We fit out server rooms and supply the leads between power distribution units or UPSs and servers, switches and blade chassis with 16 A inlets.
We want our own earthed C20 to C19 power cord, non-rewirable, with one male and one female end.

1. Length 1.8 m from face to face, within 50 mm. Supplied coiled and bound.
2. 16 A at 250 V AC, continuous, with under 1 V lost in the cord.
3. Female end, IEC 60320 C19: nose 28 x 20 mm, at most 0.7 mm under, at least 20 mm long, corners R3.5 or more. It takes pins 2 mm thick and up to 6 mm wide.
4. Male end, C20 pattern: recess at least 29 x 21 mm, at most 1 mm over, 19 mm deep. Pins 2 mm thick, 5 to 6 mm wide.
5. On both faces, line and neutral are 13 mm apart and earth is 8 mm off their row, within 0.2 mm. The earth pin leads by 2 to 4 mm.
6. One gloved hand pulls either end off, without tools or a latch. The female end holds with 15 to 60 N; outlets hold the male end with up to 60 N.
7. Each cord entry bears a 60 N pull without loading the terminals, and survives repeated sharp bending.
8. At least 3 mm between bare live metal and another pole or any surface a hand can reach. Plastic holding live metal is rated V-0.
9. Dry indoor use, IP20, with pins up to 70 °C.
10. Each end fits within 40 x 30 mm and 80 mm of length. The whole cord weighs at most 350 g.
11. 200,000 a year.

The maker is a cordset and wiring-accessory firm. It has injection and insert moulding, stamping, cold heading, turning, ultrasonic welding, crimping and test lines, and suppliers for plating, die casting, rubber parts, cable and packaging.

**Design reasoning**

**What 16 A and a 60 N pull demand**

Current flows out and back through about 3.6 m of conductor, so the 1 V limit sets the copper. The 350 g limit works the other way.

The 60 N pull must go from the cord's sheath into the outer body and miss the crimps. If three poles share a 60 N withdrawal, each terminal sees 20 N along its axis. The female contacts must supply their own grip: 15 N over three contacts is 5 N each.

Pins at 70 °C rule out soft plastic as the only support for spring contacts. A soft outside is still useful, for grip and for bending at the cord entry.

**Choices that shape the cord**

| Question | Option | Result |
|---|---|---|
| Conductor | 1.0 mm², 19.5 mΩ/m | 3.6 x 0.0195 x 16 = 1.12 V; fails |
| | **1.5 mm², 13.3 mΩ/m** | 3.6 x 0.0133 x 16 = 0.77 V; 280 g in all |
| | 2.5 mm², about 160 g/m | about 280 g of cable plus 100 g of ends; too heavy |
| Outer body | two welded hard shells | each end also needs a cord clamp and a bend guard |
| | **soft body moulded round the cord** | grip, anchorage and guard in one piece |
| Contact support | soft body alone | a 4.1 mm high contact needs a cavity that no core can form through a 2.7 mm slot |
| | **buried hard housing** | pockets are cored from the rear before assembly |
| Closing the housing | lid with round holes | must be threaded before crimping; a 7.35 mm wide contact cannot pass a core's hole later |
| | **cap with side-opening holes** | cores clip in after crimping |
| Male pins | folded strip | shoulders on two edges only, and a seam that melt can enter |
| | **solid headed pins** | a full round flange takes the push and closes the bore |

**Keeping melt out of the spring contacts**

The contact housing has three pockets, open to the rear. The cap presses three plugs into them, each 0.06 mm larger than its pocket, with 2 mm of sealing length. Cap and housing together close a 2.7 mm hole round each 2.9 mm core. This leaves (2.7 - 1.5)/2 = 0.6 mm of insulation over the 1.5 mm bunch of strands.

Pockets centred on the poles would stand 13 mm apart. I set the upper two 12 mm apart, which leaves 2 mm of outer wall instead of 1.5 mm. Their outer walls then line up with the slots.

Posts on the cap stop the contacts 0.1 mm behind their boxes when a pin pushes in. Rails in the pockets stop them when it pulls out.

**Grip without a latch**

Each socket contact is one piece of 0.8 mm phosphor bronze. Two leaves, 5.2 mm wide, stand 1.05 mm apart, so a 2 mm pin opens each by 0.475 mm. I estimate 13.6 N a leaf, because the fold behind the leaves gives as well. Bending stress at the leaf's root is 13.6 x 10.45/(5.2 x 0.8²/6) = 256 MPa.

With friction of 0.25 to 0.35, six leaves hold 6 x 13.6 x 0.25 = 20 N to 29 N. Leaves 1.25 mm apart would press with 10.7 N and hold from 16 N, or from 14 N with the gap 0.1 mm too wide, which is under the limit.

The neck before the crimp is the contact's smallest section, at 4.9 mm², so it carries 16/4.9 = 3.3 A/mm². Bronze conducts about half as well as brass, but the way from pin to crimp is only some 18 mm. Even at the neck's section throughout, that is 18 x 0.133/4.9 = 0.49 mΩ, or 0.13 W at 16 A.

**Pins that line up, then make earth first**

The line and neutral blades stand 13.5 mm above the shroud's floor and the earth blade 16.5 mm, so earth leads by 3 mm. The earth tip is 2.5 mm inside the shroud's mouth, so the outlet's nose enters the shroud before it meets metal.

Each blade has a 6.5 mm flange, pressed to the floor of a sleeve in the blade carrier. The soft body then fills the sleeve behind it. A 20 N push on the flange's back gives 20/26 = 0.8 MPa.

The sleeves run 5.5 mm past the start of the insulation. A stray strand from the 4.5 mm stripped length therefore stays in its own sleeve.

**Soft bodies with a stiff middle**

Both ends share one grip. It narrows from 32.5 x 24 mm to a 19 x 16 mm waist, then rises to a 23 x 21.5 mm collar that gloved fingers pull against. Two hard arms reach back from the cap or carrier to stiffen the waist.

The sheath lies in the body for 20 mm. Three rows of 1.8 mm guard slots reach down to it, so I count only 14.6 mm as bonded: 60/(π x 7.8 x 14.6) = 0.17 MPa. The rows alternate in direction, so the guard bends both ways.

The recess is aimed at 29.3 x 21.3 mm at its floor, because soft PVC shrinks by a varying amount and 29 x 21 mm is the least allowed.

**Pieces and processes at 200,000 a year**

| Piece | Material | Process and what it asks |
|---|---|---|
| Connector body, plug body | PVC, plasticised plug compound | insert moulding, parted through the cord's axis; sides of grip and shroud lean 2°, and guard slots open along the pull |
| Contact housing | PBT-GF30 V0 | injection moulding, drawn along the axis; 0.5° draft, no undercuts |
| Blade carrier | PBT-GF30 V0 | the same; sleeves cored from the rear |
| Cap | PBT-GF30 V0 | injection moulding; lead-ins on plugs and posts |
| Socket contact (3) | phosphor bronze C521, yield at least 500 MPa, tinned | progressive die; one thickness, inside bends of at least 1.2 mm, fold and barrel bent across the grain |
| Blade (2), earth blade (1) | brass C260, nickel plated | cold heading; round flange and tubular barrel, ground tip |

Bought parts are H05VV-F 3G1.5 cable, 7.8 mm across, and plastic-coated twist tie.

**Order of assembly**

1. Cut the cable. Strip about 26 mm of sheath and 4.5 mm of each core at both ends.
2. Crimp on the contacts one by one, with the other cores bent aside. Crimp the blades on at the other end.
3. Clip the cores sideways into the cap, with each contact on its tongue.
4. Push the housing over the contacts and press it onto the cap's plugs.
5. Press the carrier and blades together.
6. Mould both bodies.
7. Test continuity, polarity and insulation, gauge the faces, then coil and tie.

**Check against the brief**

| Need | Verdict |
|---|---|
| 1. Length, coiled | Met: 1.8 m, set by the cut length; three turns and a tie |
| 2. 16 A, under 1 V | Drop met in cable and contacts: 0.77 V at 20 °C, 0.92 V with the copper at 70 °C, plus 2 x 0.49 mΩ x 16 A = 0.02 V in the contacts. The crimps must stay within the 0.06 V left; to be measured. Temperature rise to be tested |
| 3. Nose | Met as drawn: 28 x 20 mm at the shoulder, 27.64 x 19.64 mm at the face, 20.5 mm long, corners R3.8 to R4; slots at least 6.5 x 2.7 mm. The shoulder is at the upper limit, so its aim must come down by part of the 0.34 mm free at the face |
| 4. Recess and pins | Met as drawn: 29.3 x 21.3 mm at the floor, 29.63 x 21.63 mm at the mouth, 19 mm deep; pins 5 x 2 and 6 x 2 mm |
| 5. Poles and earth lead | Met: 13 mm, 8 mm, 3 mm |
| 6. One-hand release | No tools or latch, but a gloved 60 N pull isn't shown: the collar stands 2 to 2.75 mm proud of the waist, and must grow if gloves slip in trials. Holding force not shown either: I estimate 20 to 29 N when new, and 18 N with a wide leaf gap, before losses to heat and set |
| 7. Pull and bending | To be tested; 0.17 MPa on the bond at 60 N |
| 8. 3 mm spacing, V-0 | Met: least is about 3.6 mm, between the line and earth contacts' leaves when pins spread them; holders are V-0 PBT, and the PVC behind the blades is a V-0 compound |
| 9. IP20, 70 °C | IP20 met: the live face has only slots 2.7 mm high, against a 12 mm test finger, and the pins are dead when exposed. Contact force after heat to be tested |
| 10. Size and mass | Met: largest end 34 x 25.5 x 72 mm; 280 g |
| 11. 200,000 a year | Processes chosen for volume, but the rate isn't shown; cycle times and cavity numbers to be worked out |

**Weak spots**

- *Holding force.* If a contact opens only 0.425 mm a leaf, I estimate 12.1 N, and 6 x 12.1 x 0.25 = 18 N. That leaves about 3 N for what heat and first-use set take from the springs, so the leaf gap needs close control. Both losses must be worked out before that gap is fixed. Before release, the contacts must pass pull and heating tests at 16 A.
- *Contact fold.* Its front corner is strained by an estimated 0.38%, about 420 MPa, and by 460 MPa with a tight leaf gap. That is near the strip's yield, so the leaves may take a slight set on first use.
- *Contact crimp.* The barrel is of the same hard strip, so trial crimps must be checked for cracks.
- *Recess.* With cores cut 1% oversize and 2% shrinkage, its width is 29.3 x 1.01 x 0.98 = 29.0 mm, with nothing to spare. The compound's shrinkage must be measured before the cores are cut to size.
- *Core insulation.* The cap squeezes it from 0.7 to about 0.6 mm.
- *Collar.* It is the thickest PVC and the likeliest place for sink marks.

design.py (build123d, millimetres) builds the pieces and their assembly, and ends with product, the parts list, where each made piece names the folder of its shop programs. Its other words: bodies: what moves as one, the first standing still; joins: how the copies of a body hold; flexible: thin and springy; cables: drawn only; order: each copy with the way it comes from, and how far; set: formed after fitting; yearly: how many are made in a year; spec: the ratings, loads, sizes and flows of such a product; tools: tool points with their payload.

FILE: design.py
import functools
import math
from itertools import pairwise

from build123d import *


# Each end has its origin in the middle of its shoulder; the face looks toward -y and the cord leaves along +y.
# IEC 60320 C19 nose and C20 recess, 16 A 250 V
POLE_PITCH, EARTH_OFFSET = 13, 8
NOSE_W, NOSE_H, NOSE_R, NOSE_L = 28, 20, 4, 20.5
RECESS_W, RECESS_H, RECESS_R, RECESS_L = 29, 21, 2.2, 19
RECESS_OVER = 0.3  # the standard gives the least recess; the soft shroud is aimed this much over it
SLOTS, SLOT_H = (6.5, 6.5, 7.5), 2.7
BLADE_W, EARTH_W, BLADE_T = 5, 6, 2  # line and neutral are narrower than the earth; all three slots take a pin of 6 x 2
BLADE_L, EARTH_L = 13.5, 16.5  # earth makes first and breaks last
POCKET_PITCH = 12  # the outer walls of the contacts' pockets are in line with the slots
POLES, POCKETS = ([(-pitch / 2, EARTH_OFFSET / 2, 0), (pitch / 2, EARTH_OFFSET / 2, 180), (0, -EARTH_OFFSET / 2, 0)]
                  for pitch in (POLE_PITCH, POCKET_PITCH))  # x, z, roll; earth last

# Bodies; a row is y, width, height, corner
DRAFT, GRIP_DRAFT = 0.5, 2
SHROUD_W, SHROUD_H, SHROUD_R, SHROUD_L, SHROUD_STEP = 34, 25.5, 4.5, 24, 0.6
FLOOR_Y = RECESS_L - SHROUD_L
GRIP = [(0, 32.5, 24, 4), (4, 32.5, 24, 4), (10, 30, 22, 4), (15, 25.5, 19, 4), (20, 19.5, 16, 3.5)]
COLLAR = [GRIP[-1], (21.5, 19, 16, 3.5), (23, 20.5, 18, 3.5), (24.5, 22.5, 20.5, 3.5), (26, 23, 21.5, 3.5), (27, 22, 20.5, 3.5)]
COLLAR_BACK = [COLLAR[-1], (29.5, 12, 10, 3.5)]
GUARD_Y, GUARD_END, GUARD_D, GUARD_TIP_D, GUARD_R = COLLAR[-1][0], 48, 15.5, 13.5, 1
GUARD_SLOT_Y, GUARD_SLOT_PITCH, GUARD_SLOT_W, GUARD_WEB = 35.5, 4.5, 1.8, 3.5
SKIN = 1.5  # PVC over the front of housing and carrier
PLUG_PIN, CONNECTOR_PIN = (1.2, 5.3, 1.2), (0.6, 4, 0.5)  # holes between line and neutral: diameter, z, depth

# Socket contact: phosphor bronze, with over 4.5 mm2 of section from leaves to barrel for 16 A
STRIP_T, BEND_R, BOX_H = 0.8, 1.2, 4.1
BOX_Y, BOX_END, BOX_X, WEB_X = -3.5, 1, -3.6, 3.75
LEAF_W, LEAF_ROOT, LEAF_L, LEAF_ANGLE = 5.2, 1, 9.7, 4.4  # the leaves stand 1.05 apart; leaf and fold together give 0.475 to a blade, at 13.6 N and 0.38% of strain
LIP_L, LIP_ANGLE = 1.2, 20
WIRE_D = 1.3  # 1.5 mm2 of strands as the crimp squeezes them, drawn as one rod
CRIMP_Y, CRIMP_END = 3, 7
CRIMP_D = WIRE_D + 2 * STRIP_T  # the closed barrel is drawn without its seam
CRIMP_X, FOLD_X = WEB_X - CRIMP_D / 2, WEB_X - BOX_H / 2
NECK_WALL, WING_L = 0.45, 0.85  # past the fold; the open barrel's wings meet round the conductor with 0.3 to spare

SHOULDER_Y, FLANGE_END, FLANGE_D = -1.5, 1, 6.5
BARREL_D, BARREL_BORE, FUNNEL, CRIMP_AF = 3, 1.8, 0.3, 2.6  # open, and crimped to a hexagon
TIP_L, TIP_CORNER, TIP_T = 1.6, 0.9, 0.6

# Contact housing, blade carrier and cap
MOUTH_RIM = 1
CASE_W, CASE_H, CASE_R, CASE_END = 24, 17.5, 3, 13
FRONT_WALL, POCKET_W, POCKET_H, POCKET_R = 1.2, 7.5, 4.7, 0.4  # at the pocket's floor
RAIL_X, RAIL_W = 3.1, 2.2
HOLLOW, HOLLOW_X, MIDDLE_HOLLOW = (3.8, 5.2, 1), 8.1, (2.6, 5.2, 1)  # the PVC fills these and keys itself
CAP_T, CAP_RIM, SEAL_L, LEAD_IN = 1.5, 1, 2, 0.4
ARM_X, ARM_Z, ARM_T, ARM_END, ARM_W = 4.5, -0.4, 1.8, 26, (5.5, 2)
POST_W, TONGUE_W, TONGUE_L, PLAY = 4, 2.8, 3.5, 0.1
PRESS_FIT, BLADE_PLAY = 0.06, 0.04
GLAND_D, GLAND_X = 2.7, 3.35  # cap and housing close this hole on a core's insulation
GATE, GATE_STUB = (1, 2), 0.1  # edge gates of case and cap, either side of their joint
POCKET_Y, CAP_END = SKIN + FRONT_WALL - NOSE_L, CASE_END + CAP_T
SOCKET_FACE = (-NOSE_L, SLOTS, SLOT_H)  # y of the face, slot widths, slot height
BLADE_FACE = (FLOOR_Y, tuple(w + BLADE_PLAY for w in (BLADE_W, BLADE_W, EARTH_W)), BLADE_T + BLADE_PLAY)

# Cable H05VV-F 3G1.5 and twist tie
CORD_D = 7.8
CORD_BORE, CORE_D, LAY_R, LAY_ANGLES = 6.3, 2.9, 1.7, (150, 30, 270)  # cores to EN 50525-2-11: a bunch of 1.5 in 0.7 of insulation
STRIPPED_Y, FAN_Y, SHEATH_Y = 7.5, 20, 28  # where insulation, gathering and sheath begin; the cores are long enough to be crimped one by one
BUNDLE_D, BUNDLE_L = 4.8, 2.5  # no melt gets between the gathered cores
TIE_D, TIE_TURNS, TIE_PITCH, TIE_START = 1.3, 2, 2, 25
TIE_PLANE = Plane((9, 24, 29), x_dir=(-0.25, 0, 1), z_dir=(1, -0.1, 0.25))  # x up, z along the bundle
TWIST_AT, TWIST_R, TWIST_PITCH = (14, 6, -4), 0.9, 7
TIE_ROOTS = (12, 7.5, -2), (12.5, 4.5, -1)
TIE_TIPS = [(15, 7.5, -12.5), (18.5, 8, -13)], [(13, 5.5, -13.5), (9.5, 6, -16)]

PLUG_AT = Pos(23.5, -73, 13.3) * Rot(Z=-14) * Rot(X=-3) * Rot(Y=2.5)
CONNECTOR_AT = Pos(-69, -69, 15) * Rot(Z=34) * Rot(X=-7.5) * Rot(Y=-7)
STATIONS = 72
HANK = [
    (30, 7, 12), (9, 33, 24), (-10, 55, 28), (-34, 72, 30), (-66, 73, 30), (-99, 61, 29), (-119, 33, 25), (-112, 18, 23), (-80, 11, 21),
    (-37, 15, 26), (5, 29, 33), (26, 39, 39), (47, 48, 48), (77, 54, 51), (103, 67, 39), (104, 89, 22), (84, 108, 9), (54, 117, 4),
    (24, 116, 6), (-5, 112, 13), (-35, 105, 19), (-63, 93, 24), (-90, 73, 22), (-102, 40, 16), (-76, 22, 13), (-43, 15, 16), (-7, 19, 22),
    (18, 21, 28), (38, 30, 31), (58, 38, 31), (83, 52, 28), (83, 71, 27), (56, 87, 19), (22, 90, 15), (-12, 85, 16), (-43, 73, 21),
    (-74, 58, 29), (-99, 32, 23), (-96, 14, 13), (-74, 7, 8), (-47, 6, 14), (-15, 12, 29), (19, 26, 36), (43, 38, 41), (61, 59, 39),
    (69, 83, 32), (63, 98, 20), (46, 106, 10), (18, 104, 10), (-10, 90, 8), (-40, 74, 10), (-68, 55, 10), (-91, 33, 6), (-101, 2, 4),
]

BLADE_SEATS, CONTACT_SEATS = ([Pos(x, 0, z) * Rot(Y=roll) for x, z, roll in places] for places in (POLES, POCKETS))
BLADE_LEADS = [[(x, STRIPPED_Y, z)] for x, z, _ in POLES]  # each core's way from its crimp out of the case
CONTACT_LEADS = [[(seat * Pos(x, y)).position for x, y in ((CRIMP_X, STRIPPED_Y), (GLAND_X, CASE_END - SEAL_L), (GLAND_X, FAN_Y))] for seat in CONTACT_SEATS]


def across(y):
    """The plane square to an end's axis at y; it faces the front."""
    return Plane.XZ.offset(-y)


def at_pockets(offset=0):
    """In a sketch across an end: the three pockets, each moved by offset toward its crimp."""
    return Locations(*[Pos(x, z) * Rot(Z=roll) * Pos(offset, 0) for x, z, roll in POCKETS])


def drafted(length):
    return length * math.tan(math.radians(DRAFT))


def slot_outlines(slots, slot_h, rim=0):
    """In a sketch across an end: a rectangle at each pole."""
    return [Pos(x, z) * Rectangle(w + 2 * rim, slot_h + 2 * rim, mode=Mode.PRIVATE) for (x, z, _), w in zip(POLES, slots)]


def rod(d, y0, y1):
    return Solid.make_cylinder(d / 2, y1 - y0, across(y1))


def section(y, w, h, r):
    """A rounded rectangle whose sides lean in from the parting line."""
    top = w / 2 - h / 2 * math.tan(math.radians(GRIP_DRAFT))
    with BuildSketch(across(y)) as outline:
        Polygon((w / 2, 0), (top, h / 2), (-top, h / 2), (-w / 2, 0), (-top, -h / 2), (top, -h / 2), align=None)
        fillet([v for v in outline.vertices() if abs(v.Y) > 1], r)
    return outline.sketch


@functools.cache
def grip():
    """Grip, finger collar and slotted cord guard, alike at both ends."""
    with BuildPart() as part:
        for rows in (GRIP, COLLAR, COLLAR_BACK):
            loft([section(*row) for row in rows])
        with Locations(across((GUARD_Y + GUARD_END) / 2)):
            Cone(GUARD_TIP_D / 2, GUARD_D / 2, GUARD_END - GUARD_Y)
        fillet(part.edges().sort_by(Axis.Y)[-1], GUARD_R)
        for side in (Plane.XY, Plane.XY.rotated((0, 180, 0))):
            with BuildSketch(side.offset(GUARD_WEB / 2)):
                with Locations((0, GUARD_SLOT_Y), (0, GUARD_SLOT_Y + 2 * GUARD_SLOT_PITCH)):
                    Rectangle(2 * GUARD_D, GUARD_SLOT_W)
            with BuildSketch(side):
                with Locations((0, GUARD_SLOT_Y + GUARD_SLOT_PITCH)), GridLocations(GUARD_D + GUARD_WEB, 0, 2, 1):
                    Rectangle(GUARD_D, GUARD_SLOT_W)
            extrude(amount=GUARD_D / 2, taper=-GRIP_DRAFT / 2, mode=Mode.SUBTRACT)
    return part.part


def nose():
    with BuildPart() as part:
        with BuildSketch(across(0)):
            RectangleRounded(NOSE_W, NOSE_H, NOSE_R)
        extrude(amount=NOSE_L, taper=DRAFT)
    return part.part


def shroud():
    outside = (SHROUD_W, SHROUD_H, SHROUD_R)
    with BuildPart() as part:
        loft([section(-SHROUD_L, *outside), section(-SHROUD_STEP, *outside), section(*GRIP[0])], ruled=True)
    return part.part


def recess():
    with BuildPart() as part:
        with BuildSketch(across(FLOOR_Y)):
            RectangleRounded(RECESS_W + RECESS_OVER, RECESS_H + RECESS_OVER, RECESS_R)
        extrude(amount=RECESS_L, taper=-DRAFT)
    return part.part


def pin_hole(face_y, d, z, depth):
    return Pos(0, 0, z) * rod(d, face_y, face_y + depth)


def cord_end(leads):
    """The three cores and the sheath, as they lie in a body."""
    cores = [swept(placed(Location(), lead(leads, pole)[:-1]), CORE_D) for pole in range(len(POLES))]
    return [*cores, rod(BUNDLE_D, SHEATH_Y - BUNDLE_L, SHEATH_Y), rod(CORD_D, SHEATH_Y, GUARD_END)]


def gate_stub(way, rim):
    """What is left of the gate on top of a case (1) or under the cap (-1)."""
    return Pos(0, CASE_END - way * GATE[0] / 2, way * rim) * Box(GATE[1], GATE[0], 2 * GATE_STUB)


def connector_insert():
    """What the melt meets in the connector's mould; contacts and crimps are shut away in the pockets."""
    cap = make_cap()
    return [make_contact_housing(), gate_stub(1, CASE_H / 2), cap, gate_stub(-1, cap.bounding_box().max.Z), *cord_end(CONTACT_LEADS)]


def plug_insert():
    """What the melt meets in the plug's mould; it fills the sleeves and buries the crimps."""
    blades = [seat * (blade + make_stripped_end()) for seat, blade in zip(BLADE_SEATS, (make_blade(), make_blade(), make_earth_blade()))]
    return [make_blade_carrier(), gate_stub(1, CASE_H / 2), *blades, *cord_end(BLADE_LEADS)]


def make_connector_body():
    with BuildPart() as body:
        add([grip(), nose()])
        add([*connector_insert(), pin_hole(-NOSE_L, *CONNECTOR_PIN)], mode=Mode.SUBTRACT)
    return body.solids().sort_by(SortBy.VOLUME)[-1]  # the sealed pockets stay empty


def make_plug_body():
    with BuildPart() as body:
        add([grip(), shroud()])
        add([recess(), *plug_insert(), pin_hole(FLOOR_Y, *PLUG_PIN)], mode=Mode.SUBTRACT)
    return body.solids().sort_by(SortBy.VOLUME)[-1]  # the slots stay empty


def hollows(face_y):
    """Two passages for the PVC, beside the earth pole."""
    with BuildPart() as part:
        with BuildSketch(across(CASE_END)), Locations((0, -EARTH_OFFSET / 2)), GridLocations(2 * HOLLOW_X, 0, 2, 1):
            RectangleRounded(*HOLLOW)
        extrude(amount=CASE_END - face_y - SKIN, taper=DRAFT)
    return part.part


def arms():
    """They reach back beside the cores, stiffen the grip and thin its PVC."""
    (root, tip), length = ARM_W, ARM_END - CASE_END
    with BuildPart() as part:
        for y, w, t in ((CASE_END, root, ARM_T), (ARM_END, tip, ARM_T - 2 * drafted(length))):
            with BuildSketch(across(y)), Locations((ARM_X + drafted(y - CASE_END) + w / 2, ARM_Z)):
                Rectangle(w, t)
        loft()
        mirror(about=Plane.YZ)
    return part.part


def case(floor_y, hollow_end, face_y, slots, slot_h):
    """The block of housing and carrier: drafted and cored, with three slotted mouths that reach the face."""
    with BuildPart() as part:
        with BuildSketch(across(CASE_END)):
            RectangleRounded(CASE_W, CASE_H, CASE_R)
        extrude(amount=CASE_END - face_y - SKIN, taper=DRAFT)
        add(hollows(face_y), mode=Mode.SUBTRACT)
        with BuildSketch(across(face_y + SKIN)), Locations((0, EARTH_OFFSET / 2)):
            RectangleRounded(*MIDDLE_HOLLOW)
        extrude(amount=hollow_end - face_y - SKIN, dir=(0, 1, 0), taper=DRAFT, mode=Mode.SUBTRACT)
        with BuildSketch(across(face_y + SKIN)):
            add(slot_outlines(slots, slot_h, MOUTH_RIM))
        extrude(amount=SKIN)
        with BuildSketch(across(floor_y)):
            add(slot_outlines(slots, slot_h))
        extrude(amount=floor_y - face_y, mode=Mode.SUBTRACT)
    return part.part


def pocket_mouth(fit=0):
    """Width, height and corner of a pocket at the housing's rear."""
    grown = 2 * drafted(CASE_END - POCKET_Y) + fit
    return POCKET_W + grown, POCKET_H + grown, POCKET_R + grown / 2


def glands():
    """The cores' way out of the pockets, partly in the cap and partly in the housing's wall."""
    with BuildPart() as part:
        with BuildSketch(across(CAP_END)), at_pockets(GLAND_X):
            Circle(GLAND_D / 2)
        extrude(amount=CAP_END - CRIMP_END)
    return part.part


def pockets():
    """Open to the rear, each with a groove for its core."""
    with BuildPart() as part:
        with BuildSketch(across(CASE_END)), at_pockets():
            RectangleRounded(*pocket_mouth())
        extrude(amount=CASE_END - POCKET_Y, taper=DRAFT)
        add(glands())
    return part.part


def make_contact_housing():
    with BuildPart() as housing:
        add(case(POCKET_Y, BOX_Y - FRONT_WALL, *SOCKET_FACE))
        add(pockets(), mode=Mode.SUBTRACT)
        with BuildSketch(across(BOX_Y)):  # rails beside the leaves: they guide the pins, brace the walls and hold the contacts back
            with at_pockets(RAIL_X):
                Rectangle(RAIL_W, POCKET_H + FRONT_WALL)
            add(slot_outlines(SLOTS, SLOT_H, drafted(BOX_Y - POCKET_Y)), mode=Mode.SUBTRACT)
        extrude(amount=BOX_Y - POCKET_Y, taper=-DRAFT)
    return housing.part


def sleeves():
    """Each grips a blade's flange, and is long enough to hold a stray strand."""
    with BuildPart() as part:
        with BuildSketch(across(CASE_END)), Locations(*[(x, z) for x, z, _ in POLES]):
            Circle((FLANGE_D - PRESS_FIT) / 2 + drafted(CASE_END - SHOULDER_Y))
        extrude(amount=CASE_END - SHOULDER_Y, taper=DRAFT)
    return part.part


def make_blade_carrier():
    with BuildPart() as carrier:
        add([case(SHOULDER_Y, CASE_END, *BLADE_FACE), arms()])
        add(sleeves(), mode=Mode.SUBTRACT)
    return carrier.part


def make_cap():
    """Three plugs on a plate seal the pockets. The cores clip into them from the side, after crimping; each post carries a contact on its tongue."""
    w, h, r = pocket_mouth()
    post_x = (POST_W + PLAY - w) / 2
    with BuildPart() as cap:
        with BuildSketch(across(CASE_END)):
            Rectangle(POCKET_PITCH + w + 2 * CAP_RIM, EARTH_OFFSET - h)
            with at_pockets(-CAP_RIM / 2):
                RectangleRounded(w + CAP_RIM, h + 2 * CAP_RIM, CAP_RIM)
        extrude(amount=-CAP_T)
        add(arms())
        with BuildSketch(across(CASE_END)), at_pockets():
            RectangleRounded(*pocket_mouth(PRESS_FIT))
        extrude(amount=SEAL_L + LEAD_IN, taper=DRAFT)
        chamfer(cap.edges().group_by(Axis.Y)[0], LEAD_IN)
        with BuildSketch(across(CASE_END)), at_pockets(post_x):
            RectangleRounded(POST_W, h - PLAY, r)
        extrude(amount=CASE_END - BOX_END - PLAY, taper=DRAFT)
        chamfer(cap.edges().group_by(Axis.Y)[0], LEAD_IN)
        with BuildSketch(across(BOX_END + PLAY)), at_pockets(post_x):
            RectangleRounded(TONGUE_W, BOX_H - 2 * STRIP_T - PLAY, r)
        extrude(amount=TONGUE_L, taper=DRAFT)
        add(glands(), mode=Mode.SUBTRACT)
    return cap.part


def trough(y, d):
    """The contact's neck at y: the fold, curled to the diameter d, and its two low walls."""
    angle = 180 * (BOX_H - STRIP_T) / (d - STRIP_T)
    with BuildSketch(across(y)) as neck:
        with BuildLine():
            fold = CenterArc((WEB_X - d / 2, 0), (d - STRIP_T) / 2, -angle / 2, angle)
            for end, way in ((0, -1), (1, 1)):
                Line(fold @ end, fold @ end + (fold % end) * way * NECK_WALL)
        trace(line_width=STRIP_T)
    return neck.sketch


def make_socket_contact(crimped=True):
    """A channel whose flanges run forward as two flared leaves; behind a notch its fold is the crimp barrel."""
    root = Vector(BOX_Y, (BOX_H - STRIP_T) / 2)
    knee = root - Vector(LEAF_ROOT, 0)
    throat = knee - Vector(LEAF_L, 0).rotate(Axis.Z, LEAF_ANGLE)
    lip = throat - Vector(LIP_L, 0).rotate(Axis.Z, -LIP_ANGLE)
    runs = [(BOX_Y, BOX_END, FOLD_X - BOX_X), (BOX_END, CRIMP_Y, NECK_WALL), (CRIMP_Y, CRIMP_END, WING_L)]  # box, neck, open barrel
    with BuildPart() as contact:
        with BuildSketch(Plane.YZ.offset(BOX_X)):
            with BuildLine():
                FilletPolyline(root, knee, throat, lip, radius=BEND_R + STRIP_T / 2)
            trace(line_width=STRIP_T)
            mirror(about=Plane.XZ)
        extrude(amount=LEAF_W, dir=(1, 0, 0))
        for y0, y1, flange in runs[:1] if crimped else runs:
            with BuildSketch(across(y1)):
                with Locations((FOLD_X - BOX_H, 0)):
                    SlotCenterToCenter(2 * BOX_H, BOX_H)
                    SlotCenterToCenter(2 * BOX_H, BOX_H - 2 * STRIP_T, mode=Mode.SUBTRACT)
                split(bisect_by=Plane.YZ.offset(FOLD_X - flange))
            extrude(amount=y1 - y0)
        if crimped:
            loft([trough(BOX_END, BOX_H), trough((BOX_END + CRIMP_Y) / 2, (BOX_H + CRIMP_D) / 2), trough(CRIMP_Y, CRIMP_D)])
            with BuildSketch(across(CRIMP_END)), Locations((CRIMP_X, 0)):
                Circle(CRIMP_D / 2)
                Circle(WIRE_D / 2, mode=Mode.SUBTRACT)
            extrude(amount=CRIMP_END - CRIMP_Y)
    return contact.part


def blade_profile(w, length):
    """Radius and y of point, flange and open barrel."""
    tip, point = FLOOR_Y - length, w / 2 - TIP_CORNER
    flange, barrel, bore = FLANGE_D / 2, BARREL_D / 2, BARREL_BORE / 2
    return [(0, tip), (point, tip), (flange, tip + (flange - point) * TIP_L / TIP_CORNER), (flange, FLANGE_END), (barrel, FLANGE_END),
            (barrel, CRIMP_END), (bore + FUNNEL, CRIMP_END), (bore, CRIMP_END - FUNNEL), (bore, CRIMP_Y), (0, CRIMP_Y)]


def make_blade(w=BLADE_W, length=BLADE_L, crimped=True):
    tip = FLOOR_Y - length
    with BuildPart() as blade:
        with BuildSketch():
            Polygon(*blade_profile(w, length), align=None)
        revolve(axis=Axis.Y)
        with BuildSketch(across(SHOULDER_Y)):  # flat from flange to tip
            Circle(FLANGE_D)
            Rectangle(w, BLADE_T, mode=Mode.SUBTRACT)
        extrude(amount=SHOULDER_Y - tip, mode=Mode.SUBTRACT)
        with BuildSketch(Plane.YZ):  # lead-in on both faces
            Polygon((tip, TIP_T / 2), (tip + TIP_L, BLADE_T / 2), (tip, BLADE_T / 2), align=None)
            mirror(about=Plane.XZ)
        extrude(amount=w, both=True, mode=Mode.SUBTRACT)
        if crimped:
            split(bisect_by=across(CRIMP_Y))
            with BuildSketch(across(CRIMP_END)):
                RegularPolygon(CRIMP_AF / 2, 6, major_radius=False)
                Circle(WIRE_D / 2, mode=Mode.SUBTRACT)
            extrude(amount=CRIMP_END - CRIMP_Y)
    return blade.part


def make_earth_blade(crimped=True):
    return make_blade(EARTH_W, EARTH_L, crimped)

def laid(stations):
    """A run through (point, heading) stations: a straight, or two tangent arcs, from each to the next."""
    edges = []
    for (a, s), (b, t) in pairwise(stations):
        chord = b - a
        if chord.cross(s).length < 1e-6:
            edges.append(Edge.make_line(a, b))
            continue
        ahead = chord.dot(s + t)
        reach = chord.length**2 / (ahead + math.sqrt(ahead**2 + 2 * (1 - s.dot(t)) * chord.length**2))
        first = Edge.make_tangent_arc(a, s, (a + b + (s - t) * reach) / 2)
        edges += [first, Edge.make_tangent_arc(first @ 1, first % 1, b)]
    return edges


def swept(stations, d, bore=0):
    with BuildPart() as part:
        with BuildSketch(Plane(stations[0][0], z_dir=stations[0][1])):
            Circle(d / 2)
            if bore:
                Circle(bore / 2, mode=Mode.SUBTRACT)
        sweep(path=Wire(laid(stations)))
    return part.part


def stations_on(line, count):
    return [(line @ (k / count), line % (k / count)) for k in range(count + 1)]

def placed(at, points, way=1):
    """Stations along an end's axis, leaving it (1) or entering it (-1)."""
    return [((at * Pos(p)).position, at.y_axis.direction * way) for p in points][::way]


@functools.cache
def hank():
    """Stations of the cord from the plug's guard to the connector's."""
    (a, s), (b, t) = placed(PLUG_AT, [(0, GUARD_END, 0)]) + placed(CONNECTOR_AT, [(0, GUARD_END, 0)], -1)
    return stations_on(Edge.make_spline([a, *map(Vector, HANK), b], [s, t], scale=False), STATIONS)


def make_cable():
    start = [(0, SHEATH_Y, 0)]
    return swept(placed(PLUG_AT, start) + hank() + placed(CONNECTOR_AT, start, -1), CORD_D, CORD_BORE)


def make_stripped_end():
    return rod(WIRE_D, CRIMP_Y, STRIPPED_Y)


def lead(leads, pole):
    """A core's way inside an end: from its crimp into the sheath, and on to the guard's end."""
    u, v, _ = Vector(LAY_R, 0).rotate(Axis.Z, LAY_ANGLES[pole])
    return [*leads[pole], (u, SHEATH_Y, v), (u, GUARD_END, v)]


def core_path(core):
    """Line (0), neutral (1) or earth (2), from its blade through the sheath to its contact."""
    ups = [PLUG_AT.z_axis.direction]
    for _, heading in hank()[1:]:  # the cores lie side by side without their twist
        ups.append((ups[-1] - heading * ups[-1].dot(heading)).normalized())
    twist = ups[-1].get_signed_angle(CONNECTOR_AT.z_axis.direction, hank()[-1][1])
    pole = (1, 0, 2)[core]  # the plug's face mirrors the connector's
    run = [(p + up.rotate(Axis((0, 0, 0), t), 90 - LAY_ANGLES[pole] + twist * k / STATIONS) * LAY_R, t) for k, ((p, t), up) in enumerate(zip(hank(), ups))]
    return placed(PLUG_AT, lead(BLADE_LEADS, pole)) + run[1:-1] + placed(CONNECTOR_AT, lead(CONTACT_LEADS, core), -1)


def make_twist_tie():
    """Wound tight round the four strands that pass TIE_PLANE; its ends are twisted together on top."""
    cord = [TIE_PLANE.to_local_coords(arc @ (k / 30)) for arc in laid(hank()) for k in range(30)]
    clear, wraps = (CORD_D + TIE_D) / 2, []
    for angle in range(30, 360 * TIE_TURNS - 20, 10):
        z, way = (angle / 360 - TIE_TURNS / 2) * TIE_PITCH, Vector(1, 0).rotate(Axis.Z, TIE_START + angle)
        strands = [(p, math.sqrt(clear**2 - (p.Z - z) ** 2)) for p in cord if abs(p.Z - z) < clear and p.length < 3 * CORD_D]
        sides = [way.rotate(Axis.Z, a) for a in range(-60, 61, 5)]
        wraps.append(way * min(max(p.dot(n) + r for p, r in strands) / way.dot(n) for n in sides) + Vector(0, 0, z))
    twists = [[Vector(TWIST_AT) + Vector(0, side * TWIST_R, -TWIST_PITCH * k / 6).rotate(Axis.Z, 60 * k) for k in range(7)] for side in (1, -1)]
    first, last = ([root, *twist, *tip] for root, twist, tip in zip(TIE_ROOTS, twists, TIE_TIPS))
    points = [TIE_PLANE.from_local_coords(Vector(p)) for p in first[::-1] + wraps + last]
    return swept(stations_on(Edge.make_spline(points), 2 * len(points)), TIE_D)


if __name__ == "__main__":
    contact, blade, stripped_end = make_socket_contact(), make_blade(), make_stripped_end()
    assembly = Compound(children=[
        CONNECTOR_AT * make_connector_body(),  # Connector body-1
        CONNECTOR_AT * make_contact_housing(),  # Contact housing-1
        *[CONNECTOR_AT * seat * contact for seat in CONTACT_SEATS],  # Socket contact
        CONNECTOR_AT * make_cap(),  # Cap-1
        PLUG_AT * make_plug_body(),  # Plug body-1
        PLUG_AT * make_blade_carrier(),  # Blade carrier-1
        *[PLUG_AT * seat * blade for seat in BLADE_SEATS[:2]],  # Blade
        PLUG_AT * BLADE_SEATS[2] * make_earth_blade(),  # Earth blade-1
        Location() * make_cable(),  # Cable-1
        *[CONNECTOR_AT * seat * Pos(CRIMP_X, 0) * stripped_end for seat in CONTACT_SEATS],  # Stripped end
        *[PLUG_AT * seat * stripped_end for seat in BLADE_SEATS],  # Stripped end
        Location() * make_twist_tie(),  # Twist tie-1
    ])

CABLE = "mains cable H05VV-F 3G1.5, 300/500 V, 16 A"
CORE_COLOURS = ["brown plastic", "blue plastic", "#9acd32 plastic"]  # line, neutral, green-yellow earth
CONTACTS, BLADES = [f"Socket contact-{n}" for n in (1, 2, 3)], ["Blade-1", "Blade-2", "Earth blade-1"]
WIRES = [f"Stripped end-{n}" for n in range(1, 7)]
ENDS = [(CONNECTOR_AT, "Connector body-1"), (PLUG_AT, "Plug body-1")]
CONNECTOR_FRONT, PLUG_FRONT = ({"from": list(-at.y_axis.direction), "travel": 40} for at, _ in ENDS)

joins = [["Twist tie-1", "Cable-1", "tie"], ["Cap-1", "Contact housing-1", "press"],
         *[[terminal, wire, "crimp"] for terminal, wire in zip(CONTACTS + BLADES, WIRES)],
         *[[blade, "Blade carrier-1", "press"] for blade in BLADES],
         *[["Connector body-1", insert, "overmould"] for insert in ("Contact housing-1", "Cap-1", "Cable-1")],
         *[["Plug body-1", insert, "overmould"] for insert in ("Blade carrier-1", *BLADES, *WIRES[3:], "Cable-1")]]
order = [{"put": ["Cable-1", *WIRES]},
         *[{"put": [contact], **CONNECTOR_FRONT} for contact in CONTACTS],  # each is crimped alone, the other cores bent aside
         *[{"put": [blade], **PLUG_FRONT} for blade in BLADES],
         {"put": ["Cap-1"], "path": [list(CONNECTOR_AT.y_axis.direction * 4), list(CONNECTOR_AT.z_axis.direction * -25)]},  # the cores clip into it
         {"put": ["Contact housing-1"], **CONNECTOR_FRONT},
         {"put": ["Blade carrier-1"], **PLUG_FRONT},
         *[{"put": [body], "from": list(at.y_axis.direction), "travel": 40} for at, body in ENDS],  # not put on but moulded in place
         {"put": ["Twist tie-1"], "in_place": "tied"}]

product = {
    "name": "C20 to C19 power cord, 1.8 m",
    "yearly": 200000,
    "pieces": {
        "Connector body": {"folder": "connector_body", "material": "PVC", "finish": "black plastic"},  # plasticised V-0 plug compound
        "Plug body": {"folder": "plug_body", "material": "PVC", "finish": "black plastic"},  # plasticised V-0 plug compound
        "Contact housing": {"folder": "contact_housing", "material": "PBT-GF30 V0", "finish": "black plastic"},
        "Blade carrier": {"folder": "blade_carrier", "material": "PBT-GF30 V0", "finish": "black plastic"},
        "Cap": {"folder": "cap", "material": "PBT-GF30 V0", "finish": "black plastic"},
        "Socket contact": {"folder": "socket_contact", "material": "phosphor bronze C521", "finish": "tin", "set": True},
        "Blade": {"folder": "blade", "material": "brass C260", "finish": "nickel", "set": True},
        "Earth blade": {"folder": "earth_blade", "material": "brass C260", "finish": "nickel", "set": True},
        "Cable": {"bought": CABLE, "material": "PVC", "finish": "black plastic", "grams": 180},
        "Stripped end": {"bought": CABLE, "material": "copper", "finish": "copper", "grams": 0.06},  # no pieces of their own but the cable's conductors, bared for the crimps
        "Twist tie": {"bought": "twist tie, plastic-coated steel wire 1.3", "material": "PVC-coated steel wire", "finish": "black plastic", "grams": 0.5, "flexible": True},  # it bends and stays bent
    },
    "bodies": {"cord": []},
    "joins": joins,
    "cables": [{"d": CORE_D, "finish": colour, "through": [["cord", list(p), list(t)] for p, t in core_path(core)]} for core, colour in enumerate(CORE_COLOURS)],
    "order": order,
    "spec": {
        "volts": 250, "watts": 3600, "ip": 20, "grams": 280,  # the watts are carried; the cord itself sheds 12
        "mates": [["Connector body-1", "C19"], ["Plug body-1", "C20"]],
        "swap": {"pull": list(CONNECTOR_AT.y_axis.direction), "grip": "Connector body-1", "tools": False},  # held by the leaves' friction alone
        "amps": {copy: 16 for copy in CONTACTS[:2] + BLADES[:2]},
        "live": {copy: 250 for copy in CONTACTS[:2]},  # the blades are dead whenever their shroud is open
        "loads": [{"on": body, "newtons": 60, "way": list(-at.y_axis.direction)} for at, body in ENDS],
    },
}
